We supply dealers who sell and hire out machines to roadside and council mowing crews. They want a remote-controlled tracked mower for banks that are too steep for a person on a ride-on.

1. Cut: 800 mm wide. Height set from the transmitter, at least from 30 to 130 mm.
2. Slopes: 30 degrees as daily work, 45 degrees for a few minutes. With the power lost, it must stand still on 45 degrees.
3. Travel at 2.5 km/h or more. Ground pressure below 15 kPa, for wet banks.
4. Control from at least 100 m. A stop button on the machine, or a lost signal, must halt travel and engine, and stop the blades within 5 seconds.
5. Blade tips no faster than 96.5 m/s, the limit we hold to for mowers. Stones mustn't fly out at front or rear, and hitting one mustn't wreck the cutter.
6. At most 1,300 mm wide, 1,400 long and 800 high, and 320 kg, to suit the crews' trailers. It needs points for lifting and lashing.
7. Use the petrol engine our dealers stock: vertical 25 mm keyed shaft, four M8 threads on a 254 mm circle, 30 N m at its governed 3,000 rpm, 24 V starter.
8. All electrics at 24 V. No mains charging during a working day.
9. It lives outdoors, in rain, dust and wet clippings.
10. Crews replace the wearing parts of the cutter and its drive themselves, with ordinary hand tools.
11. 300 machines a year, in the middle of the price range.
12. The maker is a sheet and tube fabricator with a small turning shop. There is money for dedicated tooling only where a piece is used by the thousand each year.

# The design

The bank decides most of this machine, so I start with its loads. My first mass estimate is 265 kg; with the brake motors, blade clutch and stiff deck I load everything at 290 kg.

On 30 degrees each track must pull 290 x 9.81 x 0.5 / 2 = 711 N. A sprocket with 11 teeth at 60 mm pitch has a pitch radius of 105 mm, so that is 75 N m. Rolling through grass adds about 10, which makes 85 N m. On 45 degrees it is 114 N m.

**Where the drives can go**

The obvious place for a sprocket is at the rear, at wheel height. But a gearbox beside it reaches about 100 mm inward, and an 800 mm cut needs a deck 824 mm wide just there. So I lift the sprocket to 388 mm above the ground, which gives a triangular track, and the deck passes underneath.

For power to the tracks I weigh hydraulics against electric motors. Hydraulics need pumps, a cooler and hoses to an engine that, as I decide below, moves. Electric motors need only cables to it, and the starter, lift and radio want a battery anyway.

An in-line gearmotor would run inward from the rail into the space for batteries and electrics. A worm box turns the motor forward, along the rail. A 1,000 W motor gives 3.18 N m at 3,000 rpm; through 40:1 at an estimated 73 % that is 93 N m at 75 rpm. This covers the 85 N m if the 73 % holds. The 114 N m on 45 degrees lies between the rated 93 and the peak of 150, so it is for minutes only. Speed is 75 x 0.66 m = 49.5 m/min, or 3 km/h.

The worm doesn't lock. It runs backward at about 63 %, so on 45 degrees each motor sees 106 / 40 x 0.63 = 1.7 N m. A spring-applied 4 N m brake on each motor holds that without current.

A 25 mm C45 shaft carries the torque. At 150 N m its shear stress is 49 MPa; keyways, bending and fatigue must still be counted. It runs through the worm box, a spacer and the sprocket hub into a 6005 bearing in the outer track plate. The worm box locates the shaft and that bearing floats. The gearbox plate and the outer boss are bored in one line after welding, because welding pulls them out of true.

**Track frames on a bank**

Two 4 mm plates, 50 mm apart, hold four road-wheel axles. An idler in front slides 35 mm on an M16 screw to tension the track. Its guide is welded from four flat strips round the shimmed slider, because a tube with a 40.6 mm square bore would need a broach for only 600 pieces a year. The ground length is 949 mm and the track is 130 mm wide, so the pressure is 2,845 N / (2 x 0.949 x 0.130 m²) = 11.5 kPa.

All ten axles are alike and carry a wheel disc at each end. That makes 6,000 discs a year, enough for a mould, so they are glass-filled nylon. Nearly every other piece we make is laser-cut sheet, sawn tube or turned bar, which needs no mould or die.

Two stubs tie each track frame to a side rail of 40 x 40 x 3 tube. On a 45 degree side slope the lower track can take almost the whole 2.0 kN sideways and 2.0 kN downward. With nine tenths of both, that leaves 1,810 N x (274 - 92) mm = 330 N m at the rail's lower edge, and I allow 210 of it on the worse stub. The stubs sit lower than the rail, so an 8 mm flange must carry this moment up. On the bare plate it makes 201 MPa, so the flange is S355, and two gussets stiffen it. Its weld's fatigue is still to be worked out.

**An engine that moves with the deck**

If the engine stayed on the frame, the belts would have to follow a deck that moves at least 100 mm up and down, over a shaft distance of 135 mm. Even if they ran true at mid-height, they would lean by 20 degrees at either end. So the engine, generator and tank stand on a pedestal on the deck, and belt alignment never changes. The price is about 100 kg on the lift.

The deck hangs on four bell cranks with 240 mm arms. Separate actuators front and rear could drift apart and tilt the cut, so two push the front cranks and tie bars take the rear pair along. At the highest cut the arms are nearly level: 981 N x 239 mm / 163 mm / 2 = 720 N for each actuator, which is rated at 1,500. The cut runs from 20 to 150 mm.

Straight on the crankshaft, an 800 mm cutter would reach 126 m/s at the tips. Pulleys of 100 and 132 mm would bring it to 95 m/s, but with only 40 rpm to spare, and off load the engine runs up by more than that. So they are 95 and 132 mm, which gives 2,160 rpm and 90 m/s and leaves the engine 200 rpm. Three narrow V-belts carry 9.4 of their 11 kW, with shocks still to be allowed for.

One rotor needs one spindle; two smaller ones would need two, with their blades overlapping or staggered. The rotor has two swinging blades, which fold back from a stone. If one is lost at the highest speed off load, 241 rad/s, the other pulls about 0.27 kg x 241² x 0.318 m = 5.0 kN, some 80 mm below the deck sheet. A 3 mm deck can't hold that alone, so a channel under it closes a box round the spindle housing. The box and bearings have yet to be calculated for it.

Skirts close the deck's sides down to 8 mm below the blades' underside. Eleven hinged steel flaps at each end let grass in and hold stones back. Strips over them stop a flap that is thrown up, so that it falls back.

**Stopping when power or signal is lost**

A centrifugal clutch would let the blades coast. I use an electromagnetic one whose spring brake closes without current: 0.14 kg m² x 241 rad/s / 10 N m = 3.4 s. The track brakes work the same way, and the engine runs only while its run input is fed. The stop button drops the main contactor and all relay boards; a lost signal brakes the tracks and drops every relay.

Two 12 V, 20 Ah batteries, the motor driver and the relays sit in a rear box with a foam gasket under its lid and filters in its vents. Cables enter through glands in the front wall. Those from the deck hang in loops with slack left at the lowest cut. A belt-driven generator gives 28 V and about 55 A. Two track motors at full load draw 96 A, so it covers a 30 degree climb at about half speed and the batteries add the rest.

**Building and servicing**

The frame is welded with its track frames, bored and coated. Then come the lift, gearmotors, wheels, sprockets and tracks. The deck is built up aside, raised from below and pinned. Box, arches, hood and panels follow.

For new belts, two covers come off and the pedestal slides forward on its slots; a jack screw pushes it back to tension them. Each blade hangs on one bolt and can be turned over for a second edge.

**Check against the brief**

- Cut: met, 800 mm wide and 20 to 150 mm high. There is no height sensor, so the operator judges the height by eye.
- Slopes: the holding brakes, 4 against 1.7 N m, and the torque for 45 degrees, 150 against 114, are met by calculation. For 30 degrees, 93 against 85 N m rests on the estimated 73 %, so it isn't shown until a hot worm box is measured. Turning on a slope asks more and is to be tested. Grip needs a friction of 0.58 from the lugs on 30 degrees and 1.0 on 45. That, tipping backward or sideways and the engine's oil supply are to be tested. Rubber on wet grass won't give 1.0, so 45 degrees is missed for now, standing still included, and 30 isn't shown. The lugs must get steel spikes, whose length and number have to be worked out and proved by a pull test. The centre of mass must be worked out before any climb; if it lies too near the rear wheels, the batteries must move to the nose, on longer cables.
- Travel: met, 3 km/h. Pressure: met as a mean on the level, 11.5 of 15 kPa, but not shown on a bank. The lower track's greater share there must be worked out, then measured.
- Control: the receiver is rated for 300 m; range on the machine is to be tested. Braking the blades takes 3.4 s by calculation; with the delays of receiver and clutch, which must be added, it is still to be timed.
- Tip speed: met by calculation, 90 m/s under load and 96.5 m/s at 3,200 rpm off load. The governor's setting is checked on each machine for no more than that before it leaves us.
- Stones: the thrown-object and impact tests are still to be done.
- Size: met at 1,166 x 1,230 x 718 mm. A flap swung out adds a little length, within the 1,400.
- Mass: roughly 300 kg by adding up the drawn pieces and fuel, so the 320 isn't shown. An exact sum must replace the 290 above (at 300 the 85 N m becomes 88), and the machine is to be weighed.
- Lifting and lashing: four M10 eye bolts on the bumpers, to be load-tested once their slanting pulls are checked against their rating.
- Engine: fit met, 25 mm shaft and 254 mm circle. Whether dealers stock it with the fuel solenoid and automatic choke that it needs is to be asked.
- Electrics: 24 V met. A day without mains charging depends on how much of it is climbing; that needs a charge sum and a test.
- Weather: to be tested with spray, dust and wet clippings.
- Wearing parts: blades met, with spanners and the machine lifted. It must then rest on stands under both bumpers, supplied with it but not in the model yet, so that nobody reaches under a hanging machine. Belts to be tried: their covers lie in a gap of about 65 mm beside the side rails, next to the rear cranks. Spindle bearings are missed: pressed in, they need a puller. Either their housing must bolt in, or the buyer must be asked to leave them to dealers.
- Tooling: met. Only the wheel disc and its cap need moulds, for 6,000 and 6,600 a year. Whether the tensioner still slides freely in its welded guide is to be tried.
- Volume and price: one machine's hours and parts are still to be costed.

One trade-off remains. The tracks run outside the cut, so they press down grass that the next pass must take.

**What keeps it off the bank for now**

The centre of mass isn't worked out yet, and the model that follows has its batteries at the rear and no spikes in its lugs. Both must be settled, the open calculations done and the open tests passed, before its release.

design.py (build123d, millimetres) builds the pieces and their assembly, and ends with product, the parts list, where each made piece names the folder of its shop programs. Its other words: bodies: what moves as one, the first standing still; joins: how the copies of a body hold; joints: a tree, each at 0 in the pose drawn; stops: copies that meet at the end of a range; loops: pins that close a linkage; couples: gears, screws, belts and cables; rolls: how it runs on the floor; cables: drawn only; order: each copy with the way it comes from, and how far; show: about six seconds of the product at work; along: threaded on before the wire is fixed; yearly: how many are made in a year; spec: the ratings, loads, sizes and flows of such a product; drives: what moves each axis. Part 1 of 5:

FILE: design.py
"""Radio-controlled tracked slope mower, 800 mm cut. The nose points to -y; +x is the machine's left side."""
import math

from build123d import *


SIDES = (1, -1)
X, Y, Z = Vector(1, 0, 0), Vector(0, 1, 0), Vector(0, 0, 1)
UP = (Align.CENTER, Align.CENTER, Align.MIN)
DOWN = (Align.CENTER, Align.CENTER, Align.MAX)

# ---- Stock and holes
SKIN, SKIN_R = 1.5, 2  # covers and box: thickness, inside bend radius
SHEET, SHEET_R = 2, 2  # crossbar and flaps
PLATE, PLATE_R = 4, 5  # track plates, pedestal, ears, feet
BRACKET, BRACKET_R = 6, 8
LEVER = 8  # cranks, tie bars, flanges, carrier
SLIP = 0.3  # play of a cut hole round what is welded into it
CLEAR = {3: 3.4, 4: 4.5, 5: 5.5, 6: 6.6, 8: 9, 10: 11, 12: 13, 16: 17}
PITCH = {3: 0.5, 4: 0.7, 5: 0.8, 6: 1, 8: 1.25, 10: 1.5, 12: 1.75, 16: 2, 20: 2.5}
HEXAGON = {3: (5.5, 2, 2.4), 4: (7, 2.8, 3.2), 6: (10, 4, 5.2), 8: (13, 5.3, 6.8), 10: (16, 6.4, 8.4), 12: (18, 7.5, 10.8), 16: (24, 10, 14.8), 20: (30, 12.5, 18)}  # flats, head, nut
WELD_NUT_H, WELD_NUT_PILOT, WELD_NUT_HOLE = 8, 1.2, 12.5  # DIN 929 M10
BEARINGS = {6204: (20, 47, 14, 28.6), 6205: (25, 52, 15, 33.6), 6005: (25, 47, 12, 32)}  # bore, outside, width, inner ring
SEAT = {size: round(b[1] - 0.01, 2) for size, b in BEARINGS.items()}  # M7, for the bearing that locates a shaft
FREE_SEAT, END_FLOAT = {size: round(b[1] + 0.02, 2) for size, b in BEARINGS.items()}, 0.3  # H7 and so much deeper, for the one that floats
JOURNALS = {size: round(b[0] + 0.01, 2) for size, b in BEARINGS.items()}  # k5
KEY_W, KEY_H, KEY_SEAT, KEY_WAY = 8, 7, 4, 3.3  # DIN 6885 on a 25 shaft
SHAFT, SHAFT_PLAY = 25, 0.03
END_SCREW, END_TAP, END_WASHER_D, END_WASHER_T = 10, 22, 30, 2.5  # every shaft ends in one M10 screw; an axle has a washer under it
END_PLATE_D, END_PLATE_T = 35, 5  # a keyed shaft has a plate, which passes the screw's whole pull to the hub

# ---- Main frame
TUBE, TUBE_R, TUBE_WALL, RAIL_WALL = 40, 4, 2, 3
FRAME_Z = 290
FRAME_TOP, FRAME_LOW = FRAME_Z + TUBE / 2, FRAME_Z - TUBE / 2
BUMPER_L, BUMPER_Y = 1000, 592
RAIL_X = 398
RAIL_IN, RAIL_OUT = RAIL_X - TUBE / 2, RAIL_X + TUBE / 2
RAIL_L = 2 * BUMPER_Y - TUBE
CROSS_Y = (330, 480)  # the two rails under the box
EYE_X, FOOT_BOLT_X = 478, 436  # one of each at every corner
SLEEVE_D, SLEEVE_WALL, SLEEVE_HOLE = 16, 2.5, 16.5  # at each bolt, a sleeve passes one wall of the tube and stands on the other

# ---- Arches and covers
POST, POST_R, POST_WALL = 30, 4, 3
ROOF, ROOF_ANGLE = 680, 8.5  # ridge of the top rails, and their fall each way
FALL = math.tan(math.radians(ROOF_ANGLE))
ARCH_X, POST_Y = RAIL_OUT - POST / 2, 583.5
NOSE = POST_Y + POST / 2
POST_FOOT = FRAME_TOP + PLATE
RIDGE = ROOF - POST / 2 / math.cos(math.radians(ROOF_ANGLE))  # of the rails' centre line
POST_L = RIDGE - POST_Y * FALL - POST_FOOT
TOP_RAIL_L = POST_Y / math.cos(math.radians(ROOF_ANGLE))
CORNER_MITRE = (90 - ROOF_ANGLE) / 2
FOOT_L, FOOT_W, FOOT_SHIFT = 70, 42, (-18, -7)  # its middle, from its bolt
HEM_Z = POST_FOOT + 2  # lower edge of hood and panels
FRONT_SCREWS_Y, REAR_SCREWS_Y, POST_SCREWS_Z = (-205, -383, -540), (160, 360, 550), (357, 555)
HOOD_END, HOOD_SCOOP, HOOD_FLANGE, HOOD_GAP = -172, 135, 30, 1  # the gap lets its bend clear the arches' corners
HOOD_FACE = -NOSE - HOOD_GAP - SKIN
GRILLE_W, GRILLE_PITCH, GRILLE_Z = 14, 28.5, 390
GRILLE_H = (175, 165, 159, 150, 144, 140, 135)  # from the middle slot outward
LAMP_X, LAMP_Z, LAMP_D, LAMP_BODY = 306, 492, 75, 60
FRONT_PANEL_Y, REAR_PANEL_Y, PANEL_FLANGE, PANEL_CORNER = -168, 131, 12, 40
VENT_D, VENT_W, VENT_PITCH, VENT_SLOTS, VENT_ANGLE = 150, 10, 20, 7, 48
FRONT_VENT, REAR_VENT = (-430, 480), (478, 492)
FRONT_TAB_Y, REAR_TAB_Y, TAB_L, TAB_DEEP, PEG_X, PEG_L, PEG_H, PEG_PLAY = -286, 200, 44, 20, 11, 24, 9, 1  # by its free corner, each panel's tab drops over a peg
CLIPS_AT, CLIP_HOLE, CLIP_EYE = (470, 250, 30), 6.5, 5.5  # the lamp leads' clips, from the ridge
CROSSBAR_Y, CROSSBAR_W, CROSSBAR_H = 128, 86, 16
BEACON_D, BEACON_BASE, BEACON_H, BEACON_STUDS = 72, 13, 52, 44

# ---- Tracks
TRACK_X, TRACK_W, LINKS, LINK = 514, 130, 45, 60
LUG_H, CARCASS, CORD, HORN_H = 13, 12, 4, 18  # CORD: the pitch line above the inner face
WHEEL_R, WHEEL_W, WHEEL_X, SPOKES = 75, 32, 33, 6
AXLE_Z = LUG_H + CARCASS + WHEEL_R
IDLER_Y, WHEEL_Y, WHEEL_PITCH = -510, -245, 228
AXLES_Y = (IDLER_Y, *(WHEEL_Y + k * WHEEL_PITCH for k in range(4)))
SPROCKET_Y, SPROCKET_Z, TEETH, SPROCKET_T = 355, 388, 11, 12
SPROCKET_R = round(TEETH * LINK / 2 / math.pi) - CORD
SPROCKET_BOLTS, SPROCKET_PCD, PILOT = 5, 66, 40
PLATE_GAP, PLATE_NOSE, PLATE_NOSE_Z, PLATE_LOW, PLATE_CROWN = 50, -345, 186, 58, 62
INNER_PLATE_TOP = 345  # the sprocket drops in over it
PLATE_WINDOWS = (((70, 236), (258, 236), (258, 298)), ((285, 135), (355, 135), (372, 180), (268, 180)), ((73, 148), (151, 148), (168, 184), (56, 184)), ((-160, 132), (-92, 132), (-62, 200), (-160, 186)))
STUBS_Y, STUB_Z = (-60, 330), 252
STUB_FLANGE_W, GUSSET_LAP, GUSSET_H = (112, 72), 10, (50, 26)  # top and bottom; below the stub's axis; above it, at flange and plate
STUB_L = TRACK_X + PLATE_GAP / 2 + PLATE - RAIL_OUT - LEVER
HUB_D, HUB_L, HUB_SHOULDER = 56, 62, 41  # bearing tubes
AXLE_L, AXLE_COLLAR = 100, 25
CAP_SEAT, CAP_D, CAP_Z = 47, 52, 31
TENSION_ANGLE, TENSION_TRAVEL = 10, 35  # the tensioner halves the angle of the track's runs, and is measured from the idler along its slope
CHEEK_R, CHEEK_L, SLIDER_FROM, SLIDER_TO, NUT_PLATE = 40, 80, 35, 200, 16
GUIDE_WALL, GUIDE_PLAY, GUIDE_TO = 5, 0.6, 235
GUIDE_FROM = CHEEK_L + TENSION_TRAVEL
ANCHOR_AT, ANCHOR_H, TENSION_SCREW = 378, 96, 200  # the screw's nuts and head lie in the plates' front window, where a spanner reaches them

# ---- Track drives: size 63 worm box, 110 mm motor with its brake
GEAR_PLATE_X, GEAR_FACE_D, GEAR_FACE_CUT, SPIGOT_SEAT, SPIGOT_STOCK = 404, 114, 1, 80.04, 4  # face and seat are cut after welding, in line with the sprocket's boss
GEARBOX_W, GEARBOX_HALF, GEARBOX_TOP, WORM_OFFSET, GEARBOX_INPUT = 106, 72, 102, 63, 95
GEARBOX_SPIGOT, GEARBOX_PCD, OUTPUT_L, GEAR_RATIO = 80, 95, 112, 40
GEARBOX_X = GEAR_PLATE_X - GEARBOX_W / 2
MOTOR_W, MOTOR_L, MOTOR_PCD, MOTOR_SPIGOT, MOTOR_SHAFT, MOTOR_FLANGE = 110, 150, 130, 85, 19, 10
BRAKE_D, BRAKE_L, BRAKE_DISC = 84, 40, (60, 6, 14)  # the disc's diameter and thickness, and its place behind the motor
HUB_FROM, HUB_TO, HUB_FLANGE_D, HUB_FLANGE_T = -40, 12, 83, 12  # sprocket hub, from the track's middle
BOSS_FROM, BOSS_TO = 12.5, 34
SHAFT_FROM = GEARBOX_X - OUTPUT_L / 2 + 0.5
SHAFT_L = TRACK_X + HUB_TO + BEARINGS[6005][2] - 0.5 - SHAFT_FROM
SPACER_D, SPACER_L = 38, TRACK_X + HUB_FROM - GEARBOX_X - OUTPUT_L / 2
DRIVE_KEY = 50
DRIVE_KEYS_X = (GEARBOX_X, TRACK_X + (HUB_FROM + HUB_TO) / 2)

# ---- Deck lift
CRANK_X, PIVOTS_Y = 346, (-470, 40)
ARM, ARM_ANGLE, BELL_ANGLE = 240, 16, 112
TIE_R, PUSH_R, TOP_BAR_R, TOP_BAR_D = 95, 170, 205, 20
PIN, PIN_PLAY, PIN_FIT, PIN_BUSH, FORK_W = 10, 0.2, 0.05, 12, 22  # the pins are h11
PIN_L, PIN_END = 32, 4.5  # ISO 2341 B: its length, and the cross hole from its end
ROCKER_D, ROCKER_BORE, ROCKER_X, REAR_HUB_L, JOURNAL, BUSH_D, BUSH_SEAT = 30, 17, 365, 34, 16, 18, 20
ROCKER_END = ROCKER_X - 0.8  # its end play outlasts the welded frame's width
PIVOT_D, PIVOT_HEAD, PIVOT_FLATS, JOURNAL_PLAY = 20, 7, 30, 0.08
ACTUATOR_AT, ACTUATOR_IN, STROKE = (-115, 453), 305, 100
BRACKET_BOLTS_Y = (-240, -60)
CUT_Z, CUT_LOW, CUT_HIGH, CUT_W = 105, 20, 150, 800

# ---- Deck
DECK_T, DECK_R, DECK_Z, DECK_X, DECK_Y, DECK_LIP, SKIRT_Z = 3, 3, 190, 412, (-475, 540), 40, 97  # the lip stops a flap 36 short of the blades, with its edge still below them
FLAPS, FLAP_W, FLAP_PITCH, FLAP_ROLL, FLAP_CURL, FLAP_LEG, FLAP_HANG = 11, 74, 74.8, 14, 300, 77, 18.6  # it hangs plumb at this lean
FLAP_RODS_Y, FLAP_ROD_Z, FLAP_ROD_D, FLAP_ROD_L, FLAP_PIN_X = (-495, 560), 172, 27, 860, 419
FLAP_STOP = (30, 45)  # outward and inward from the rod; a flap that is thrown up meets it 126 degrees from plumb, and falls back
EAR_BOLTS = ((64, -12), (64, -48))  # from the rod, which comes off with its ears
SPINDLE_Y, ENGINE_Y, GENERATOR_AT = -30, 105, (-240, 13)
BEAM_W, BEAM_H = 130, 30  # with the deck it makes a box round the spindle
PEDESTAL_Z, PEDESTAL_X, PEDESTAL_Y, PEDESTAL_FOOT, PEDESTAL_SLOT, PEDESTAL_BOLT_X = 285, 310, (-125, 225), 70, 30, 270
BELT_SLACK, BELT_TAKE_UP = 12, 10  # pedestal and generator slide so far to free their belts, and to tighten them
JACK_Y, JACK_H, JACK_W, JACK_L = -166, 18, 60, 70  # the lug and the M10 screw that push the pedestal back
EXHAUST_D, EXHAUST_Z, GROMMET_AT, GROMMET_D = 28, 180, (215, 150), 12  # the exhaust ends under the deck
PEDESTAL_BOLTS = [(s * PEDESTAL_BOLT_X, y) for y in (PEDESTAL_Y[0] - PEDESTAL_SLOT - BELT_SLACK, PEDESTAL_Y[1] + PEDESTAL_SLOT + BELT_TAKE_UP) for s in SIDES]
COVER_X, COVER_Y, COVER_FOOT, COVER_SCREW, COVER_PITCH = PEDESTAL_X + 2, sum(PEDESTAL_Y) / 2, 32, 18, 220  # belt covers, which come off with the pedestal's spanner
COVER_SCREWS = [(s * (COVER_X + COVER_SCREW), COVER_Y + e * COVER_PITCH / 2) for s in SIDES for e in SIDES]
ENGINE_PCD, ENGINE_BOSS, GENERATOR_EARS, GENERATOR_BOSS = 254, 60, 160, 44
GENERATOR_SHAFT, SMALL_KEY, SMALL_KEYWAY = 20, (6, 6, 20), 2.8
TANK_AT, TANK_SIZE, TANK_BOLTS = (238, -30), (126, 240, 262), (70, 150)
HOUSING_Z, HOUSING_L, HOUSING_D, HOUSING_SHOULDER = 136, 68, 66, 46
HOUSING_TOP = HOUSING_Z + HOUSING_L
SPINDLE_COLLAR, RING_NOSE = 31, 35  # the nose touches a bearing's inner ring only
BLADE_T, BLADE_W, BLADE_PIVOT, BLADE_HEEL, BLADE_BEVEL, BLADE_LAND, BLADE_SHOULDER = 4, 60, 265, 30, 30, 0.5, 18
CARRIER_Z, CARRIER_W, CARRIER_PCD, CUTTER_FLANGE_D, CUTTER_FLANGE_T = CUT_Z + BLADE_T + 0.5, 80, 62, 84, 14
BELT_W, BELT_H, BELT_PITCH_H, BELT_ANGLE, GROOVE_DEPTH, GROOVE_PITCH, GROOVE_EDGE = 9.9, 8, 2, 38, 11, 12, 8  # SPZ grooves to ISO 4183, which the bent belt fills
ENGINE_PULLEY, CUTTER_PULLEY, GENERATOR_PULLEY, PULLEY_Z, PULLEY_RECESS = 95, 132, 87, 218, 12  # pitch diameters
CUTTER_BELTS = 3
GROOVES_Z = [PULLEY_Z + GROOVE_EDGE + k * GROOVE_PITCH for k in range(CUTTER_BELTS + 1)]  # the top one is the generator's
CUTTER_PULLEY_TOP, ENGINE_PULLEY_TOP = GROOVES_Z[-2] + GROOVE_EDGE, GROOVES_Z[-1] + GROOVE_EDGE
GENERATOR_PULLEY_Z = GROOVES_Z[-1] - GROOVE_EDGE
GENERATOR_PULLEY_L, GENERATOR_PULLEY_BOSS, RECESS_D = 24, 36, 38
CLUTCH_D, CLUTCH_DISC, CLUTCH_EARS = 112, (96, 4, 209), 170  # the brake disc's diameter, thickness and height
CLUTCH_SCREWS = [(s * CLUTCH_EARS / 2, SPINDLE_Y) for s in SIDES]
SPINDLE_Z = CARRIER_Z + 0.5
SPINDLE_L = CUTTER_PULLEY_TOP - PULLEY_RECESS - 0.5 - SPINDLE_Z
SPINDLE_KEYS = ((123, 22), (226, 32))  # height and length
ENGINE_KEY_Z = 250

# ---- Electrical box
BOX_X, BOX_WELL_X, BOX_Y, BOX_SHELF = 378, 280, (285, 594), 500  # its ends step up over the worm boxes
BOX_FLOOR, BOX_BOLT_X = FRAME_TOP + SKIN, 108
LID_LAP, LID_DEEP, LID_LIP = 4, 28, 14
LID_X, LID_Y = BOX_X + SKIN_R + SKIN, (263, BOX_Y[1] + LID_LAP)
LID_PIVOT_Y, LID_PIVOT_DROP, LID_EAR, LID_PIN, LID_PLAY = 275, 16, 8, 6, 0.4  # ahead of the front wall, so that the lid lifts off its whole rim
LID_PIVOT_Z = ROOF - LID_PIVOT_Y * FALL - LID_PIVOT_DROP
GASKET_W, GASKET_T, RIM_GAP = 8, 6, 4  # the rim presses a third into the foam
AIR_AT, FILTER, PLUG_D = (515, 440), (10, 122, 90), 38
DRAINS, DRAIN_D = ((260, 300), (108, 564)), 4  # each side, ahead of a cross rail and of the bumper
LID_OPEN, STAY_X, STAY_FOOT, STAY_LUG_Y, STAY_LUG = 85, BOX_X - SKIN - 0.2, (518, 518), 358, 35
CONTROLS_Y, STOP_X, SELECTOR_X, DISPLAY_X, BUTTON_X, PANEL_HOLE, DISPLAY_CUT = 550, 280, 180, 35, -90, 22.3, (58, 34)
LATCH_X, LATCH_Z, LATCH_RIVETS, KEEPER_RIVET, KEEPER_LIP, RIVET_HOLE = 265, 575, 24, 26, 42, 4.2
SOCKET_AT, SOCKET_D = (-170, 508), 20
DOME_AT, AERIAL_STUD = (40, 460), 12
WHIP_AT, WHIP_OUT, WHIP_H = (-100, 598), 44, 72  # on the front wall; its tip stands over the lid
GLANDS, GLAND_D = ((245, 560), (-245, 560), (150, 572), (-150, 572)), 32
BATTERY, BATTERY_Y, BATTERY_ROD_X, BATTERY_PLAY, POLE_H, MAIN_FUSE = (77, 181, 167), 440, 87, 1.5, 6, 20
DRIVER, DRIVER_AT, DRIVER_BOLTS = (160, 200, 90), (-197, 478), (130, 170)
BREAKER_AT, CONTACTOR_AT, FUSES_AT, RECTIFIER_AT, UNIT_BOLTS = (250, 405), (195, 405), (140, 405), (195, 545), 60
BOARD, BOARD_CORNER, BOARD_HOLES, BOARD_HOLE, BOARD_T, STANDOFF = (76, 70), 2, (68, 62), 3.2, 1.6, 8
SUPPLY_TERMINAL, LOAD_TERMINAL, SIGNAL_HEADER, TERMINAL_PITCH = (-19, -28), (10, -28), (18, 29), 5.08  # on the board
BOARDS_AT, FAN_AT, RECEIVER_AT = ((39, -58), (-39, -58)), (22, 28), (-50, 25)  # on the driver's case
RUN_BOARD_AT = (-328, 475)  # on the right end's shelf


# ---- Helpers
def aim(at, z, x=None):
    """A place at a point, with its z axis, and if given its x axis, along these directions."""
    return Plane(origin=at, x_dir=x, z_dir=z).location


def polar(r, degrees, about=(0, 0)):
    return (about[0] + r * math.cos(math.radians(degrees)), about[1] + r * math.sin(math.radians(degrees)))


def bolt_circle(d, count, start=0):
    return [polar(d / 2, start + 360 * k / count) for k in range(count)]


def corners(size, about=(0, 0)):
    return [(about[0] + i * size[0] / 2, about[1] + j * size[1] / 2) for j in SIDES for i in SIDES]


def roof(y):
    return ROOF - abs(y) * FALL


def tangents(discs):
    """For discs (u, v, radius) in anticlockwise order: the angle of the outward normal of the tangent from each to the next."""
    return [math.degrees(math.atan2(b[1] - a[1], b[0] - a[0]) - math.acos((a[2] - b[2]) / math.dist(a[:2], b[:2]))) for a, b in zip(discs, discs[1:] + discs[:1])]


def wrapped(discs):
    """The face inside a string drawn round the discs. Radius 0 is a sharp corner; a negative radius is a hollow one."""
    normals, edges = tangents(discs), []
    for k, (a, b) in enumerate(zip(discs, discs[1:] + discs[:1])):
        turn = (normals[k] - normals[k - 1]) % 360 - (360 if a[2] < 0 else 0)
        if a[2]:
            edges.append(Edge.make_three_point_arc(*(polar(a[2], normals[k] - turn * f, a) for f in (1, 0.5, 0))))
        edges.append(Edge.make_line(polar(a[2], normals[k], a), polar(b[2], normals[k], b)))
    return Face(Wire(edges))


def rounded(points, radii):
    """A polygon with a radius at each corner."""
    face = Face(Wire.make_polygon(points))
    for point, r in zip(points, radii if isinstance(radii, (list, tuple)) else [radii] * len(points)):
        if r:
            face = face.fillet_2d(r, [face.vertices().sort_by_distance(point)[0]])
    return face if face.normal_at().Z > 0 else -face


def folded(points, t, r):
    """The section of a sheet t thick, folded to the inside radius r. The metal lies to the left of the points."""
    ways = [(Vector(b) - Vector(a)).normalized() for a, b in zip(points, points[1:])]
    other, near, far = [], [], []
    for point, before, after in zip(points, ways[:1] + ways, ways + ways[-1:]):
        other.append(tuple(Vector(point) + Z.cross(before + after) * t / (1 + before.dot(after))))
        turn = round(before.cross(after).Z, 6)
        near.append((r + t * (turn > 0)) * bool(turn))
        far.append((r + t * (turn < 0)) * bool(turn))
    return rounded([*points, *other[::-1]], near + far[::-1])


def square_tube(size, wall, r):
    outer, inner = (rounded([(h, h), (-h, h), (-h, -h), (h, -h)], q) for h, q in ((size / 2, r), (size / 2 - wall, r - wall)))
    return Face(outer.outer_wire(), [inner.outer_wire()])


def tapped(d, depth):
    """What a blind tapped hole takes away below z = 0: thread, run-out and drill point."""
    core, drilled = (d - PITCH[d]) / 2, depth + 3 * PITCH[d]
    points = [(0, 0), (d / 2, 0), (d / 2, -depth), (core, -depth), (core, -drilled), (0, -drilled - core * math.tan(math.radians(20)))]
    return Solid.revolve(Plane.XZ * Face(Wire.make_polygon(points)), 360, Axis.Z)


def key_seat(d, z, length, width=KEY_W, depth=KEY_SEAT):
    """The sketch of a keyway on the +x side of a shaft along z; extruding it outward cuts the seat."""
    with BuildSketch(Plane.YZ.offset(d / 2 - depth)) as seat:
        with Locations((0, z)):
            SlotOverall(length, width, rotation=90)
    return seat.sketch


def rims(part, radius):
    return part.edges().filter_by(GeomType.CIRCLE).filter_by(lambda e: abs(e.radius - radius) < 0.005)


def ends(edges):
    groups = edges.group_by(Axis.Z)
    return groups[0] + groups[-1]


# ---- Main frame
def make_bumper():
    with BuildPart() as bumper:
        with BuildSketch(Plane.YZ):
            add(square_tube(TUBE, TUBE_WALL, TUBE_R))
        extrude(amount=BUMPER_L / 2, both=True)
        for x, thread in ((EYE_X, 10), (FOOT_BOLT_X, 8)):
            with Locations((x, 0), (-x, 0)):
                CounterBoreHole(CLEAR[thread] / 2, SLEEVE_HOLE / 2, TUBE / 4)
    return bumper.part


def make_side_rail():
    with BuildPart() as rail:
        with BuildSketch(Plane.XZ):
            add(square_tube(TUBE, RAIL_WALL, TUBE_R))
        extrude(amount=RAIL_L / 2, both=True)
        with BuildSketch(Plane.YZ):
            with Locations([(y, 0) for y in PIVOTS_Y]):
                Circle((PIVOT_D + 0.2) / 2)
        extrude(amount=TUBE, both=True, mode=Mode.SUBTRACT)
        with Locations([(0, y) for y in BRACKET_BOLTS_Y]):
            CounterBoreHole(CLEAR[8] / 2, SLEEVE_HOLE / 2, TUBE / 4)
    return rail.part


def sleeve(wall):
    with BuildPart() as tube:
        Cylinder(SLEEVE_D / 2, TUBE - wall, align=DOWN)
        Hole(SLEEVE_D / 2 - SLEEVE_WALL)
    return tube.part


def make_rail_sleeve():
    return sleeve(RAIL_WALL)


def make_bumper_sleeve():
    return sleeve(TUBE_WALL)


def make_cross_rail():
    with BuildPart() as rail:
        with BuildSketch(Plane.YZ):
            add(square_tube(TUBE, TUBE_WALL, TUBE_R))
        extrude(amount=RAIL_IN, both=True)
        with Locations((BOX_BOLT_X, 0), (-BOX_BOLT_X, 0)):
            CounterBoreHole(CLEAR[8] / 2, SLEEVE_HOLE / 2, TUBE / 4)
    return rail.part


def make_gearbox_plate_blank():
    foot = FRAME_TOP - SPROCKET_Z
    with BuildPart() as plate:
        with BuildSketch(Plane.YZ):
            add(wrapped([(-GEARBOX_HALF - 18, foot, 0), (GEARBOX_HALF + 18, foot, 0), (0, 0, GEARBOX_HALF - 6)]))
            Circle((GEARBOX_SPIGOT - SPIGOT_STOCK) / 2, mode=Mode.SUBTRACT)
        extrude(amount=LEVER / 2, both=True)
    return plate.part


def make_gearbox_plate():  # the worm box seats on its -x side
    with BuildPart() as plate:
        add(make_gearbox_plate_blank())
        with Locations(aim(-X * LEVER / 2, -X, Y)):
            CounterBoreHole(SPIGOT_SEAT / 2, GEAR_FACE_D / 2, GEAR_FACE_CUT)
            with Locations(bolt_circle(GEARBOX_PCD, 4, 45)):
                Hole(CLEAR[8] / 2)
    return plate.part


def make_panel_peg():  # stands along the side rail and takes a knock or a pull on a panel
    with BuildPart() as peg:
        with BuildSketch(Plane.YZ):
            add(rounded([(-PEG_L / 2, 0), (PEG_L / 2, 0), (PEG_L / 2, PEG_H), (-PEG_L / 2, PEG_H)], [0, 0, 3, 3]))
        extrude(amount=PLATE / 2, both=True)
    return peg.part


# ---- Arches and covers
def mitred_tube(length, start, end, holes):
    """A 30 mm tube along y from 0, each end mitred toward its underside, with M6 holes through both flanks: a screw takes both."""
    a, b = (POST * math.tan(math.radians(angle)) for angle in (start, end))
    with BuildPart() as tube:
        with BuildSketch(Plane.XZ.offset(POST)):
            add(square_tube(POST, POST_WALL, POST_R))
        extrude(amount=-length - 2 * POST)
        with BuildSketch(Plane.YZ):
            Polygon((a, -POST), (length - b, -POST), (length + b, POST), (-a, POST), align=None)
            with Locations([(y, 0) for y in holes]):
                Circle(6 / 2, mode=Mode.SUBTRACT)
        extrude(amount=POST, both=True, mode=Mode.INTERSECT)
    return tube.part


def down_rail(y):
    """From the ridge along a top rail's centre line."""
    return abs(y) / math.cos(math.radians(ROOF_ANGLE))


def make_front_top_rail():
    with BuildPart() as rail:
        add(mitred_tube(TOP_RAIL_L, ROOF_ANGLE, CORNER_MITRE, [down_rail(y) for y in FRONT_SCREWS_Y]))
        with Locations([aim((0, y, -POST / 2), -Z) for y in CLIPS_AT]):
            Hole(CLIP_HOLE / 2, depth=POST / 2)
    return rail.part


CROSSBAR_ON_RAIL = down_rail(CROSSBAR_Y) - POST / 2 * FALL


def make_rear_top_rail():
    with BuildPart() as rail:
        add(mitred_tube(TOP_RAIL_L, ROOF_ANGLE, CORNER_MITRE, [down_rail(y) for y in REAR_SCREWS_Y]))
        with Locations((0, CROSSBAR_ON_RAIL, POST / 2)):
            Hole(6 / 2)
    return rail.part


def make_post():
    return mitred_tube(POST_L, 0, CORNER_MITRE, [z - POST_FOOT for z in POST_SCREWS_Z])


def make_foot():
    with BuildPart() as foot:
        with BuildSketch():
            with Locations(FOOT_SHIFT):
                RectangleRounded(FOOT_L, FOOT_W, 4)
            Circle(CLEAR[8] / 2, mode=Mode.SUBTRACT)
        extrude(amount=PLATE / 2, both=True)
    return foot.part


def panel_screws(rail_screws):
    """(y, z) of the five screws of a side panel."""
    return [(y, RIDGE - abs(y) * FALL) for y in rail_screws] + [(math.copysign(POST_Y, rail_screws[0]), z) for z in POST_SCREWS_Z]


def make_hood():
    lift = (HOOD_GAP + SKIN) / math.cos(math.radians(ROOF_ANGLE))
    bend = SKIN + SKIN_R
    half, front = RAIL_OUT + SKIN, HOOD_FACE
    brow = Vector(0, front, roof(front) + lift)
    top = Plane(origin=brow, x_dir=X, z_dir=(0, -FALL, 1))
    face = Plane(origin=brow, x_dir=-X, z_dir=-Y)  # its y runs down the front
    deep, high = (HOOD_END - front) / math.cos(math.radians(ROOF_ANGLE)), brow.Z - HEM_Z
    mitre = math.tan(math.radians(CORNER_MITRE))
    with BuildPart() as hood:
        with BuildSketch(Plane.YZ):
            add(folded([(HOOD_END, roof(HOOD_END) + lift), (front, brow.Z), (front, HEM_Z)], SKIN, SKIN_R))
        extrude(amount=half - bend, both=True)
        for plane, length in ((top, deep), (face, high)):  # flanges under the side panels, mitred where they meet
            with BuildPart(mode=Mode.PRIVATE) as flanges:
                with BuildSketch(Plane(origin=brow, x_dir=plane.x_dir, z_dir=-plane.y_dir)):
                    add(folded([(half, -HOOD_FLANGE), (half, 0), (half - 3 * bend, 0)], SKIN, SKIN_R))
                    mirror(about=Plane.YZ)
                extrude(amount=-length)
                with BuildSketch(Plane(origin=brow, x_dir=plane.y_dir, z_dir=plane.x_dir)):
                    Polygon((bend + 2, 1), (bend + 2, -bend - 1), (HOOD_FLANGE * mitre + 2, -HOOD_FLANGE), (length, -HOOD_FLANGE), (length, 1), align=None)
                extrude(amount=half + 1, both=True, mode=Mode.INTERSECT)
            add(flanges.part)
        with BuildSketch(top):  # the scoop toward the engine bay
            chord = ARCH_X - POST / 2
            with BuildLine():
                ThreePointArc((-chord, deep), (0, deep - HOOD_SCOOP), (chord, deep))
                Polyline((chord, deep), (chord, deep + 5), (-chord, deep + 5), (-chord, deep))
            make_face()
        extrude(amount=-SKIN, mode=Mode.SUBTRACT)
        with BuildSketch(Plane.XZ.offset(-front - SKIN)):
            for k in range(1 - len(GRILLE_H), len(GRILLE_H)):
                with Locations((k * GRILLE_PITCH, GRILLE_Z + GRILLE_H[abs(k)] / 2)):
                    SlotOverall(GRILLE_H[abs(k)], GRILLE_W, rotation=90)
            with Locations((LAMP_X, LAMP_Z), (-LAMP_X, LAMP_Z)):
                Circle((LAMP_BODY + 0.5) / 2)
        extrude(amount=SKIN, mode=Mode.SUBTRACT)
        with BuildSketch(Plane.YZ):
            with Locations(panel_screws(FRONT_SCREWS_Y)):
                Circle(CLEAR[6] / 2)
        extrude(amount=half, both=True, mode=Mode.SUBTRACT)
    return hood.part


def side_panel(side, edge, screws, vent, tab_y, notch=False):
    """A panel with its inner face on x = 0, from its post to the folded edge at the open bay. The slots lean the same way on both sides, seen from outside."""
    end = math.copysign(1, screws[0])
    flat = edge + end * (SKIN + SKIN_R)
    outline = [(end * NOSE, HEM_Z), (end * NOSE, roof(NOSE)), (flat, roof(flat)), (flat, HEM_Z + PANEL_CORNER), (flat + end * PANEL_CORNER, HEM_Z)]
    flange = [(side * SKIN, flat + end * 5), (side * SKIN, edge), (side * (SKIN - PANEL_FLANGE), edge)]
    low = HEM_Z - SKIN - SKIN_R
    tab = [(-side * TAB_DEEP, low), (side * SKIN, low), (side * SKIN, HEM_Z + 5)]
    with BuildPart() as panel:
        with BuildSketch(Plane.YZ):
            add(rounded(outline, [2, 2, 0, 0, 2]))
            with Locations(panel_screws(screws)):
                Circle(CLEAR[6] / 2, mode=Mode.SUBTRACT)
            for k in range(VENT_SLOTS):
                off = (k - (VENT_SLOTS - 1) / 2) * VENT_PITCH
                with Locations(polar(off, side * VENT_ANGLE + 90, vent)):
                    SlotOverall(round(math.sqrt(VENT_D**2 - 4 * off**2)), VENT_W, rotation=side * VENT_ANGLE, mode=Mode.SUBTRACT)
            if notch:  # it drops over the drive shaft's spacer
                with Locations((SPROCKET_Y, HEM_Z)):
                    SlotCenterToCenter(2 * (SPROCKET_Z - HEM_Z), SPACER_D + 8, rotation=90, mode=Mode.SUBTRACT)
        extrude(amount=side * SKIN)
        with BuildSketch(Plane.XY.offset(HEM_Z + PANEL_CORNER)):
            add(folded(flange if side * end < 0 else flange[::-1], SKIN, SKIN_R))
        extrude(amount=round(roof(flat)) - POST - PEG_H - HEM_Z - PANEL_CORNER)
        with BuildSketch(Plane.XZ.offset(-tab_y)):
            add(folded(tab[::side], SKIN, SKIN_R))
        extrude(amount=TAB_L / 2, both=True)
        with BuildSketch(Plane.XY.offset(low)):
            with Locations((-side * PEG_X, tab_y)):
                RectangleRounded(PLATE + 2 * PEG_PLAY, PEG_L + 4 * PEG_PLAY, 1)
        extrude(amount=SKIN, mode=Mode.SUBTRACT)
    return panel.part


def make_left_front_panel():
    return side_panel(1, FRONT_PANEL_Y, FRONT_SCREWS_Y, FRONT_VENT, FRONT_TAB_Y)


def make_right_front_panel():
    return side_panel(-1, FRONT_PANEL_Y, FRONT_SCREWS_Y, FRONT_VENT, FRONT_TAB_Y)


def make_left_rear_panel():
    return side_panel(1, REAR_PANEL_Y, REAR_SCREWS_Y, REAR_VENT, REAR_TAB_Y, notch=True)


def make_right_rear_panel():
    return side_panel(-1, REAR_PANEL_Y, REAR_SCREWS_Y, REAR_VENT, REAR_TAB_Y, notch=True)


def make_crossbar():
    half = CROSSBAR_W / 2
    with BuildPart() as bar:
        with BuildSketch(Plane.YZ):
            add(folded([(half, SHEET - CROSSBAR_H), (half, SHEET), (-half, SHEET), (-half, SHEET - CROSSBAR_H)], SHEET, SHEET_R))
        extrude(amount=ARCH_X - POST / 2 - 2, both=True)
        with BuildSketch():  # its ends lie on the rails
            RectangleRounded(2 * RAIL_OUT, CROSSBAR_W - 2 * (SHEET + SHEET_R), 6)
        extrude(amount=SHEET)
        with Locations((ARCH_X, 0), (-ARCH_X, 0)):
            Hole(CLEAR[6] / 2)
        with Locations((BEACON_STUDS / 2, 0), (-BEACON_STUDS / 2, 0)):
            Hole(CLEAR[4] / 2)
        Hole(12 / 2)  # the beacon's lead
    return bar.part


# ---- Track frames
def track_plate(outer):
    with BuildPart() as plate:
        with BuildSketch(Plane.YZ):
            add(wrapped([(PLATE_NOSE + 5, PLATE_LOW + 5, 5), (AXLES_Y[-1], AXLE_Z, AXLE_Z - PLATE_LOW), (SPROCKET_Y, SPROCKET_Z, PLATE_CROWN), (PLATE_NOSE + 5, PLATE_NOSE_Z - 3, 5)]))
            for window in PLATE_WINDOWS:
                add(rounded(window, 2), mode=Mode.SUBTRACT)
            with Locations([(y, STUB_Z) for y in STUBS_Y]):
                RectangleRounded(TUBE + SLIP, TUBE + SLIP, TUBE_R, mode=Mode.SUBTRACT)
            with Locations([(y, AXLE_Z) for y in AXLES_Y[1:]]):
                Circle((HUB_D + SLIP) / 2, mode=Mode.SUBTRACT)
            if outer:
                with Locations((SPROCKET_Y, SPROCKET_Z)):
                    Circle((HUB_D + SLIP) / 2, mode=Mode.SUBTRACT)
            else:
                with Locations((SPROCKET_Y, INNER_PLATE_TOP)):
                    Rectangle(800, 200, align=(Align.CENTER, Align.MIN), mode=Mode.SUBTRACT)
                with Locations((PIVOTS_Y[1], INNER_PLATE_TOP)):  # the rear crank's pin goes in through this notch
                    SlotCenterToCenter(2 * (INNER_PLATE_TOP - FRAME_Z), PIVOT_FLATS + 8, rotation=90, mode=Mode.SUBTRACT)
        extrude(amount=PLATE / 2, both=True)
    return plate.part


def make_outer_track_plate():
    return track_plate(True)


def make_inner_track_plate():
    return track_plate(False)


def tube_length(size, wall, r, length):
    with BuildPart() as tube:
        with BuildSketch():
            add(square_tube(size, wall, r))
        extrude(amount=length)
    return tube.part


def make_stub():
    return tube_length(TUBE, TUBE_WALL, TUBE_R, STUB_L)


def make_stub_flange():  # welded all round to the side rail
    r, low, high = 6, STUB_Z - FRAME_Z - TUBE / 2 - 4, TUBE / 2 - TUBE_R - 6
    top, bottom = (w / 2 - r for w in STUB_FLANGE_W)
    with BuildPart() as flange:
        with BuildSketch(Plane.YZ):
            add(wrapped([(-bottom, low, r), (bottom, low, r), (top, high, r), (-top, high, r)]))
        extrude(amount=LEVER / 2, both=True)
    return flange.part


def make_gusset():
    """On each flank of a stub, from the flange at x = 0 to the inner track plate."""
    length = STUB_L - PLATE_GAP - 2 * PLATE
    with BuildPart() as gusset:
        with BuildSketch(Plane.XZ):
            Polygon((0, -GUSSET_LAP), (length, -GUSSET_LAP), (length, GUSSET_H[1]), (0, GUSSET_H[0]), align=None)
        extrude(amount=PLATE / 2, both=True)
    return gusset.part


def bearing_housing(size, d, length, shoulder):
    """A tube about the origin: the bearing at +z is pressed in, the one at -z floats."""
    width = BEARINGS[size][2]
    with BuildPart() as tube:
        Cylinder(d / 2, length)
        for s, seat, depth in ((1, SEAT[size], width), (-1, FREE_SEAT[size], width + END_FLOAT)):
            with Locations(aim(s * Z * length / 2, s * Z)):
                CounterBoreHole(shoulder / 2, seat / 2, depth, depth=length / 2 + 1)
        chamfer(rims(tube, d / 2) + rims(tube, SEAT[size] / 2).sort_by(Axis.Z)[-1:] + rims(tube, FREE_SEAT[size] / 2).sort_by(Axis.Z)[:1], 0.5)
    return tube.part


def make_bearing_tube():
    return bearing_housing(6204, HUB_D, HUB_L, HUB_SHOULDER)


def make_sprocket_boss():  # seat for the cap and a 6005 bearing, which floats: the worm box locates the shaft
    with BuildPart() as boss:
        Cylinder(HUB_D / 2, BOSS_TO - BOSS_FROM, align=UP)
        Hole(FREE_SEAT[6005] / 2)
        chamfer(boss.edges().filter_by(GeomType.CIRCLE), 0.5)
    return boss.part


def make_axle():
    bore, width = JOURNALS[6204], BEARINGS[6204][2]
    with BuildPart() as axle:
        Cylinder(bore / 2, AXLE_L)
        chamfer(rims(axle, bore / 2), 0.8)
        Cylinder(AXLE_COLLAR / 2, HUB_L - 2 * width)
        with Locations(aim(Z * AXLE_L / 2, Z), aim(-Z * AXLE_L / 2, -Z)):
            add(tapped(END_SCREW, END_TAP), mode=Mode.SUBTRACT)
    return axle.part


WHEEL_WALL, WHEEL_RING, WHEEL_WEB, SPOKE_W, DRAFT = 4, 60, 26, 14, 0.5  # DRAFT: over the wheel's width
WHEEL_RIB, HUB_RIB, RIB_FOOT, RIB_DRAFT, RIB_FILLET = 3.4, 3.1, 1, 0.5, 1  # ribs and ring carry the guide horns' push on a slope
TYRE_SEAM, SEAM_W, SEAM_DEEP = 66, 1.6, 0.8  # the groove between tyre and disc
WHEEL_HUB_FOOT, WHEEL_HUB_TOP = HUB_L / 2 - WHEEL_X, AXLE_L / 2 + 0.2 - WHEEL_X  # the washer squeezes the hub by 0.2, then seats on the axle


def seam(r, z):
    """The section of a V-groove in a face at that height."""
    return rounded([(r - SEAM_W / 2, z), (r, z - SEAM_DEEP), (r + SEAM_W / 2, z)], 0)


def make_wheel():
    """An even-walled disc, hollow toward the track frame at z = 0."""
    bore, seat, w = BEARINGS[6204][0] / 2 + 0.05, CAP_SEAT / 2, WHEEL_WALL
    floor, web = WHEEL_HUB_TOP - w, WHEEL_WEB - w
    section = [((bore + 0.15, WHEEL_HUB_FOOT), 0), ((bore + w - 0.2, WHEEL_HUB_FOOT), 0), ((bore + w, floor), 1.2),
               ((seat + 0.2, floor), 1.2), ((seat + 0.4, RIB_FOOT), 0), ((seat + w - 0.6, RIB_FOOT), 0), ((seat + w, web), 1.2),
               ((WHEEL_RING + 2, web), 2), ((WHEEL_RING + 4, WHEEL_W - w), 1.2), ((WHEEL_R - w - DRAFT, WHEEL_W - w), 2), ((WHEEL_R - w, 0), 0), ((WHEEL_R, 0), 0),
               ((WHEEL_R - DRAFT, WHEEL_W), 6), ((WHEEL_RING + 1, WHEEL_W), 2), ((WHEEL_RING - 1, WHEEL_WEB), 1), ((seat + w, WHEEL_WEB), 0), ((seat + w - 0.3, CAP_Z), 0),
               ((seat, CAP_Z), 0), ((seat, CAP_Z - 6), 0), ((seat - 0.3, WHEEL_HUB_TOP), 1), ((bore, WHEEL_HUB_TOP), 0)]
    with BuildPart() as wheel:
        with BuildSketch(Plane.XZ):
            add(rounded(*zip(*section)))
            add(seam(TYRE_SEAM, WHEEL_W), mode=Mode.SUBTRACT)
        revolve(axis=Axis.Z)
        with BuildPart():  # a rib behind each spoke, from hub to rim, and short ones between them to the ring
            with BuildSketch(Plane.XY.offset(WHEEL_W - w + 1)):
                with PolarLocations((bore + WHEEL_R) / 2, SPOKES):
                    Rectangle(WHEEL_R - bore - w, WHEEL_RIB)
            extrude(amount=WHEEL_HUB_FOOT + w - WHEEL_W, taper=RIB_DRAFT)
            for r, z in ((WHEEL_RING + 1.5, web + 1), (seat + 1.5, floor + 1)):
                with Locations((0, 0, z)):
                    Cylinder(r, WHEEL_W, align=UP, mode=Mode.SUBTRACT)
            with BuildSketch(Plane.XY.offset(floor + 1)):
                with PolarLocations((bore + seat + w) / 2, SPOKES, start_angle=180 / SPOKES):
                    Rectangle(seat - bore, HUB_RIB)
            extrude(amount=WHEEL_HUB_FOOT - floor, taper=RIB_DRAFT)
            with BuildSketch(Plane.XZ):  # their free edges sweep into the hub
                add(rounded([(bore + w - 0.5, RIB_FOOT), (bore + w - 0.5, -w), (WHEEL_R, -w), (WHEEL_R, RIB_FOOT)], [RIB_FOOT - WHEEL_HUB_FOOT, 0, 0, 0]))
            revolve(axis=Axis.Z, mode=Mode.SUBTRACT)
        fillet(wheel.edges().filter_by(GeomType.BSPLINE).filter_by(lambda edge: edge.bounding_box().size.Z > 2 * w), RIB_FILLET)  # all round the ribs' roots
        with BuildSketch(Plane.XY.offset(web)) as windows:
            Circle(WHEEL_RING - 4)
            Circle(seat + w + 6, mode=Mode.SUBTRACT)
            with PolarLocations(WHEEL_RING / 2, SPOKES):
                Rectangle(WHEEL_RING, SPOKE_W, mode=Mode.SUBTRACT)
            fillet(windows.vertices(), 3)
        extrude(amount=w + 0.5, taper=-2, mode=Mode.SUBTRACT)
    return wheel.part


CAP_WALL, CAP_SKIRT, CAP_H, CAP_PRESS, CAP_SEAM = 2, 5.5, 5, 0.08, 13
PRY_W, PRY_H = 8, 1.2  # a screwdriver goes under the brim at two notches


def make_cap():
    seat = (CAP_SEAT + CAP_PRESS) / 2
    section = [((0, CAP_H), 0), ((0, CAP_H - CAP_WALL), 0), ((seat - CAP_WALL - 0.2, CAP_H - CAP_WALL), 2), ((seat - CAP_WALL, -CAP_SKIRT), 0), ((seat - 0.6, -CAP_SKIRT), 0),
               ((seat, 3 - CAP_SKIRT), 0), ((seat, 0), 0), ((CAP_D / 2, 0), 0), ((CAP_D / 2 - 0.2, CAP_WALL), 0), ((seat - 1, CAP_H), 3)]
    with BuildPart() as cap:
        with BuildSketch(Plane.XZ):
            add(rounded(*zip(*section)))
            add(seam(CAP_SEAM, CAP_H), mode=Mode.SUBTRACT)
        revolve(axis=Axis.Z)
        with PolarLocations(seat + 0.1, 2, start_angle=90):
            Box(CAP_D / 2, PRY_W, PRY_H, align=(Align.MIN, Align.CENTER, Align.MIN), mode=Mode.SUBTRACT)
        with BuildSketch():  # crush ribs stand 0.6 over the seat's diameter, and take up the moulds' scatter
            with PolarLocations(seat - 0.65, 8, start_angle=22.5):
                RegularPolygon(0.9, 4)
        extrude(amount=3 - CAP_SKIRT, taper=2)
    return cap.part


GUIDE_BORE, SLIDER_WALL = TUBE + GUIDE_PLAY, 3


def make_guide_bar():  # above or below the slider, from track plate to track plate
    with BuildPart() as bar:
        Box(PLATE_GAP, GUIDE_WALL, GUIDE_TO - GUIDE_FROM, align=UP)
    return bar.part


def make_guide_side():  # keeps the bars apart; the four are welded round the shimmed slider before they go between the plates, and greased
    with BuildPart() as strip:
        Box(PLATE, GUIDE_BORE, GUIDE_TO - GUIDE_FROM, align=UP)
    return strip.part


def make_slider():
    return tube_length(TUBE, SLIDER_WALL, TUBE_R, SLIDER_TO - SLIDER_FROM)


def make_idler_cheek():
    with BuildPart() as cheek:
        with BuildSketch():
            add(wrapped([(0, 0, CHEEK_R), (CHEEK_L - 2, -14, 2), (CHEEK_L - 2, 14, 2)]))
            Circle((HUB_D + SLIP) / 2, mode=Mode.SUBTRACT)
        extrude(amount=PLATE / 2, both=True)
    return cheek.part


def make_nut_plate():  # closes the slider, tapped M16
    with BuildPart() as plate:
        with BuildSketch():
            RectangleRounded(TUBE - 4, TUBE - 4, 2)
            Circle(16 / 2, mode=Mode.SUBTRACT)
        extrude(amount=NUT_PLATE)
    return plate.part


def make_anchor():  # takes the tension screw's thrust to the plates, above and below their window
    with BuildPart() as anchor:
        Box(PLATE_GAP, ANCHOR_H, LEVER, align=UP)
        Hole(16.5 / 2)
    return anchor.part


# ---- Track drives
TOOTH_FOOT, TOOTH_TIP, TOOTH_H = 24, 11, 10


def make_sprocket():
    with BuildPart() as sprocket:
        with BuildSketch() as face:
            Circle(SPROCKET_R)
            with PolarLocations(0, TEETH):
                add(rounded([(SPROCKET_R - 3, -TOOTH_FOOT / 2 - 1), (SPROCKET_R + TOOTH_H, -TOOTH_TIP / 2), (SPROCKET_R + TOOTH_H, TOOTH_TIP / 2), (SPROCKET_R - 3, TOOTH_FOOT / 2 + 1)], [0, 3, 3, 0]))
            with BuildSketch(mode=Mode.PRIVATE) as windows:
                Circle(SPROCKET_R - 17)
                Circle(HUB_FLANGE_D / 2 + 5, mode=Mode.SUBTRACT)
                with PolarLocations(SPROCKET_R / 2, SPROCKET_BOLTS):
                    Rectangle(SPROCKET_R, 18, mode=Mode.SUBTRACT)
                fillet(windows.vertices(), 8)
            add(windows.sketch, mode=Mode.SUBTRACT)
            Circle((PILOT + 0.2) / 2, mode=Mode.SUBTRACT)
        extrude(amount=SPROCKET_T / 2, both=True)
        with Locations(bolt_circle(SPROCKET_PCD, SPROCKET_BOLTS)):
            Hole(CLEAR[8] / 2)
    return sprocket.part


def keyed_bore(d, length, z=0, width=KEY_W, way=KEY_WAY):
    """What a bore with lead-ins and its keyway toward +x takes away, from z upward."""
    with BuildPart() as bore:
        with BuildSketch(Plane.XZ):
            Polygon((0, z), (d / 2 + 0.5, z), (d / 2, z + 0.5), (d / 2, z + length - 0.5), (d / 2 + 0.5, z + length), (0, z + length), align=None)
        revolve(axis=Axis.Z)
        with Locations((0, 0, z)):
            Box(d / 2 + way, width, length, align=(Align.MIN, Align.CENTER, Align.MIN))
    return bore.part


def make_sprocket_hub():
    with BuildPart() as hub:
        with Locations((0, 0, HUB_FROM)):
            Cylinder(PILOT / 2, HUB_TO - 2 - HUB_FROM, align=UP)
        with Locations((0, 0, -SPROCKET_T / 2)):
            Cylinder(HUB_FLANGE_D / 2, HUB_FLANGE_T, align=DOWN)
        chamfer(ends(rims(hub, PILOT / 2)) + rims(hub, HUB_FLANGE_D / 2), 0.5)
        Cylinder(RING_NOSE / 2, HUB_TO, align=UP)
        add(keyed_bore(SHAFT, HUB_TO - HUB_FROM, HUB_FROM), mode=Mode.SUBTRACT)
        with Locations(bolt_circle(SPROCKET_PCD, SPROCKET_BOLTS)):
            Hole(8 / 2)
    return hub.part


def make_drive_spacer():
    with BuildPart() as spacer:
        Cylinder(SPACER_D / 2, SPACER_L, align=UP)
        chamfer(spacer.edges().filter_by(GeomType.CIRCLE), 0.5)
        add(keyed_bore(SHAFT, SPACER_L), mode=Mode.SUBTRACT)  # the shaft's key passes through
    return spacer.part


def make_drive_shaft():
    with BuildPart() as shaft:
        Cylinder((SHAFT - SHAFT_PLAY) / 2, SHAFT_L, align=UP)
        chamfer(shaft.edges().filter_by(GeomType.CIRCLE), 1)
        for x in DRIVE_KEYS_X:
            extrude(key_seat(SHAFT, x - SHAFT_FROM, DRIVE_KEY), amount=KEY_H, mode=Mode.SUBTRACT)
        with Locations(aim(Z * SHAFT_L, Z), aim((0, 0, 0), -Z)):
            add(tapped(END_SCREW, END_TAP), mode=Mode.SUBTRACT)
    return shaft.part


def make_end_plate():
    return ring(CLEAR[END_SCREW], END_PLATE_D, END_PLATE_T)


def track_discs(off):
    """Sprocket, idler and last road wheel, grown by off."""
    return [(SPROCKET_Y, SPROCKET_Z, SPROCKET_R + off), (IDLER_Y, AXLE_Z, WHEEL_R + off), (AXLES_Y[-1], AXLE_Z, WHEEL_R + off)]


def track_places(shift):
    """A place on the pitch line for each link, shift links on from where the track meets the sprocket: x across, y along, z outward."""
    discs = track_discs(CORD)
    normals, runs = tangents(discs), []
    for k, (a, b) in enumerate(zip(discs, discs[1:] + discs[:1])):
        runs.append((a, normals[k - 1], True, math.radians((normals[k] - normals[k - 1]) % 360) * a[2]))
        runs.append((a, normals[k], False, math.dist(polar(a[2], normals[k], a), polar(b[2], normals[k], b))))
    places = []
    for link in range(LINKS):
        s = (link + shift) * sum(run[3] for run in runs) / LINKS
        for disc, normal, curved, length in runs:
            if s <= length:
                break
            s -= length
        normal += math.degrees(s / disc[2]) * curved
        at = polar(s * (not curved), normal + 90, polar(disc[2], normal, disc))
        places.append(aim((0, *at), (0, *polar(1, normal)), X))
    return places


SPROCKET_PHASE = tangents(track_discs(CORD))[-1]  # a tooth stands in the first pocket

def make_track():
    half, sunk, band_w, skin = TRACK_W / 2, 3, 26, 2
    with BuildPart() as link:
        with BuildSketch(Plane.XY.offset(CARCASS - CORD - sunk)):  # a cranked lug on each side
            Polygon((half - 0.5, -22), (half - 0.5, 10), (44, 10), (31, 22), (10, 22), (10, 2), (22, 2), (39, -22), align=None)
            mirror(about=Plane.YZ)
        extrude(amount=LUG_H + sunk, taper=22, dir=Z)
        with Locations([(s * 51, -6, CARCASS - CORD + LUG_H) for s in SIDES]):  # sipes
            with GridLocations(4, 0, 3, 1):
                Box(1.2, 12, 3, align=DOWN, mode=Mode.SUBTRACT)
        with BuildSketch(Plane.XY.offset(CARCASS - CORD - sunk)):  # the pad over the steel core
            Rectangle(band_w + 4, 26)
        extrude(amount=5 + sunk, taper=20)
        with BuildSketch(Plane.XY.offset(sunk - CORD)):  # guide horns, which run between the wheel discs
            with Locations((WHEEL_X - 11, 0), (11 - WHEEL_X, 0)):
                Rectangle(20, 26)
        extrude(amount=-HORN_H - sunk, taper=16)
    with BuildPart() as track:
        with BuildSketch(Plane.YZ):
            add(wrapped(track_discs(CARCASS)))
            add(wrapped(track_discs(0)), mode=Mode.SUBTRACT)
        extrude(amount=half, both=True)
        with Locations(track_places(0)):
            Box(SPROCKET_T + 4, 30, 2 * CARCASS + 4, mode=Mode.SUBTRACT)  # pockets for the teeth
        with BuildSketch(Plane.YZ):  # the middle band closes them
            add(wrapped(track_discs(CARCASS + skin / 2)))
            add(wrapped(track_discs(CARCASS - skin / 2)), mode=Mode.SUBTRACT)
        extrude(amount=band_w / 2, both=True)
        with Locations(track_places(0.5)):
            add(link.part)
        with BuildSketch(Plane.YZ):  # the lugs bend round the wheels
            add(wrapped(track_discs(CARCASS + LUG_H)))
        extrude(amount=TRACK_W, both=True, mode=Mode.INTERSECT)
    return track.part


def make_worm_box():
    """Output along z, motor toward +x, worm above at +y."""
    with BuildPart() as case:
        with BuildSketch():
            add(rounded([(-GEARBOX_HALF, -GEARBOX_HALF), (GEARBOX_HALF, -GEARBOX_HALF), (GEARBOX_HALF, GEARBOX_TOP), (-GEARBOX_HALF, GEARBOX_TOP)], 14))
        extrude(amount=GEARBOX_W / 2 - 5, both=True)
        with BuildSketch(*[Plane.XY.offset(z) for z in (-30, -15, 0, 15, 30)]):  # cooling ribs
            with Locations((-GEARBOX_HALF, 15)):
                Rectangle(12, 130)
            with Locations((0, GEARBOX_TOP), (0, -GEARBOX_HALF)):
                Rectangle(100, 12)
        extrude(amount=4.5, both=True, mode=Mode.SUBTRACT)
        Cylinder(55, GEARBOX_W)
        Cylinder(GEARBOX_SPIGOT / 2, OUTPUT_L - 1)
        with BuildSketch(Plane.YZ.offset(GEARBOX_HALF - 12)):
            with Locations((WORM_OFFSET, 0)):
                Circle(38)
        extrude(amount=GEARBOX_INPUT - GEARBOX_HALF + 12)
        with BuildSketch(Plane.YZ.offset(GEARBOX_INPUT)):
            with Locations((WORM_OFFSET, 0)):
                RectangleRounded(MOTOR_W, MOTOR_W, 8)
                with Locations(bolt_circle(MOTOR_PCD, 4, 45)):
                    Circle(8 / 2, mode=Mode.SUBTRACT)
        extrude(amount=-12)
        Cylinder(53, 40.2, mode=Mode.SUBTRACT)  # the oil bath
        Hole(40.1 / 2)
        with Locations(aim((GEARBOX_INPUT, WORM_OFFSET, 0), X)):
            CounterBoreHole(30.1 / 2, (MOTOR_SPIGOT + 0.1) / 2, 4, depth=GEARBOX_INPUT + 55.1)
        with Locations(aim((-50, WORM_OFFSET, 0), X)):
            Cylinder(36.1 / 2, 10.2, mode=Mode.SUBTRACT)
        for s in SIDES:
            with Locations([aim((*p, s * GEARBOX_W / 2), s * Z) for p in bolt_circle(GEARBOX_PCD, 4, 45)]):
                Hole(8 / 2, depth=16)
    return case.part


def make_worm_wheel():
    with BuildPart() as wheel:
        Cylinder(40 / 2, OUTPUT_L)
        Cylinder(WORM_OFFSET - 15.5, 28)
        Cylinder(50 / 2, 40)
        add(keyed_bore(SHAFT, OUTPUT_L, -OUTPUT_L / 2), mode=Mode.SUBTRACT)
    return wheel.part


def make_worm():
    """Along z, with the motor's face at z = 0."""
    with BuildPart() as worm:
        with Locations((0, 0, -4)):
            Cylinder(30 / 2, GEARBOX_INPUT + 51, align=DOWN)
        with Locations((0, 0, -GEARBOX_INPUT - 50)):
            Cylinder(36 / 2, 10)  # thrust bearing
        add(keyed_bore(MOTOR_SHAFT, 38, -42, 6, 2.8), mode=Mode.SUBTRACT)
    return worm.part


MOTOR_GLANDS = ((0, MOTOR_L - 22, 20), (26, MOTOR_L - 22, 11))  # across, along and diameter: phases, Hall sensors


def make_motor_stator():
    with BuildPart() as motor:
        with BuildSketch() as section:
            RectangleRounded(MOTOR_W, MOTOR_W, 8)
            with Locations(bolt_circle(MOTOR_PCD, 4, 45)):
                Circle(CLEAR[8] / 2, mode=Mode.SUBTRACT)
        extrude(amount=MOTOR_FLANGE)
        with BuildSketch(Plane.XY.offset(MOTOR_FLANGE)):
            Rectangle(MOTOR_W, MOTOR_W)
            Rectangle(MOTOR_W, MOTOR_W, rotation=45, mode=Mode.INTERSECT)
        extrude(amount=MOTOR_L - MOTOR_FLANGE)
        with BuildSketch(Plane.XY.offset(MOTOR_FLANGE + 5)):  # cooling flutes
            with PolarLocations(MOTOR_W / 2, 4):
                with GridLocations(0, 8, 1, 5):
                    Rectangle(6, 4)
        extrude(amount=MOTOR_L - 55, mode=Mode.SUBTRACT)
        Cylinder(MOTOR_SPIGOT / 2, 3, align=DOWN)
        for x, z, d in MOTOR_GLANDS:
            with Locations(aim((x, MOTOR_W / 2 - 12, z), Y)):
                Cylinder(d / 2, 26, align=UP)
        with Locations((0, 0, 19.9)):
            Cylinder(57 / 2, 90.2, align=UP, mode=Mode.SUBTRACT)
        with Locations((0, 0, -3)):
            Cylinder(20.1 / 2, MOTOR_L + 3, align=UP, mode=Mode.SUBTRACT)
    return motor.part


def make_motor_rotor():
    d, thick, behind = BRAKE_DISC
    with BuildPart() as rotor:
        with Locations((0, 0, -4)):
            Cylinder(20 / 2, 4 + MOTOR_L + behind, align=UP)
            Cylinder((MOTOR_SHAFT - SHAFT_PLAY) / 2, 36, align=DOWN)
        with Locations((0, 0, 20)):
            Cylinder(56 / 2, 90, align=UP)
        with Locations((0, 0, MOTOR_L + behind)):
            Cylinder(d / 2, thick, align=UP)
        extrude(key_seat(MOTOR_SHAFT, -23, 28, 6, 3.5), amount=6)  # its key
    return rotor.part


BRAKE_GLAND_Z, BRAKE_LEVER_Z = 10, 28


def make_motor_brake():
    """On the motor's back at z = 0. Springs clamp the disc; its coil, or the lever, frees it."""
    d, thick, behind = BRAKE_DISC
    with BuildPart() as brake:
        Cylinder(BRAKE_D / 2, BRAKE_L, align=UP)
        fillet(brake.edges().group_by(Axis.Z)[-1], 4)
        for z, stalk, high in ((BRAKE_GLAND_Z, 9, 10), (BRAKE_LEVER_Z, 6, 40)):
            with Locations(aim((0, BRAKE_D / 2 - 2, z), Y)):
                Cylinder(stalk / 2, high + 2, align=UP)
        with Locations((0, BRAKE_D / 2 + 40, BRAKE_LEVER_Z)):
            Sphere(8)
        Cylinder(20.1 / 2, behind, align=UP, mode=Mode.SUBTRACT)
        with Locations((0, 0, behind + thick / 2)):
            Cylinder(d / 2 + 1, thick + 0.2, mode=Mode.SUBTRACT)
    return brake.part


# ---- Deck lift
def bell_crank(upper, holes):
    """The deck's arm along +y, the upper arm at BELL_ANGLE; holes: (radius on the upper arm, diameter)."""
    with BuildPart() as crank:
        with BuildSketch(Plane.YZ):
            add(wrapped([(0, 0, 25), (ARM, 0, 16), (*polar(66, BELL_ANGLE / 2), -30), (*polar(upper, BELL_ANGLE), 18)]))
            Circle((ROCKER_D + SLIP) / 2, mode=Mode.SUBTRACT)
            with Locations((ARM, 0)):
                Circle(PIN_BUSH / 2, mode=Mode.SUBTRACT)
            for r, d in holes:
                with Locations(polar(r, BELL_ANGLE)):
                    Circle(d / 2, mode=Mode.SUBTRACT)
        extrude(amount=LEVER / 2, both=True)
    return crank.part


def make_front_crank():
    return bell_crank(TOP_BAR_R, [(TIE_R, 8), (PUSH_R, PIN + PIN_PLAY), (TOP_BAR_R, TOP_BAR_D + SLIP)])


def make_rear_crank():
    return bell_crank(TIE_R, [(TIE_R, 8)])


def round_tube(d, bore, length, lead_in=0):
    with BuildPart() as tube:
        Cylinder(d / 2, length)
        Hole(bore / 2)
        if lead_in:
            chamfer(tube.edges().filter_by(GeomType.CIRCLE), lead_in)
    return tube.part


TOP_BAR_WALL = 2
TOP_BAR_L = 2 * CRANK_X + LEVER + 6


def make_rocker_shaft():
    with BuildPart() as shaft:
        Cylinder(ROCKER_D / 2, 2 * ROCKER_END)
        with Locations([aim(Z * s * ROCKER_END, s * Z) for s in SIDES]):
            CounterBoreHole(ROCKER_BORE / 2, BUSH_D / 2, BUSH_SEAT)
            Hole((BUSH_D - 0.3) / 2, depth=BUSH_SEAT + 0.5)  # the drill goes ahead of the reamer
        chamfer(ends(rims(shaft, BUSH_D / 2)), 0.5)
    return shaft.part
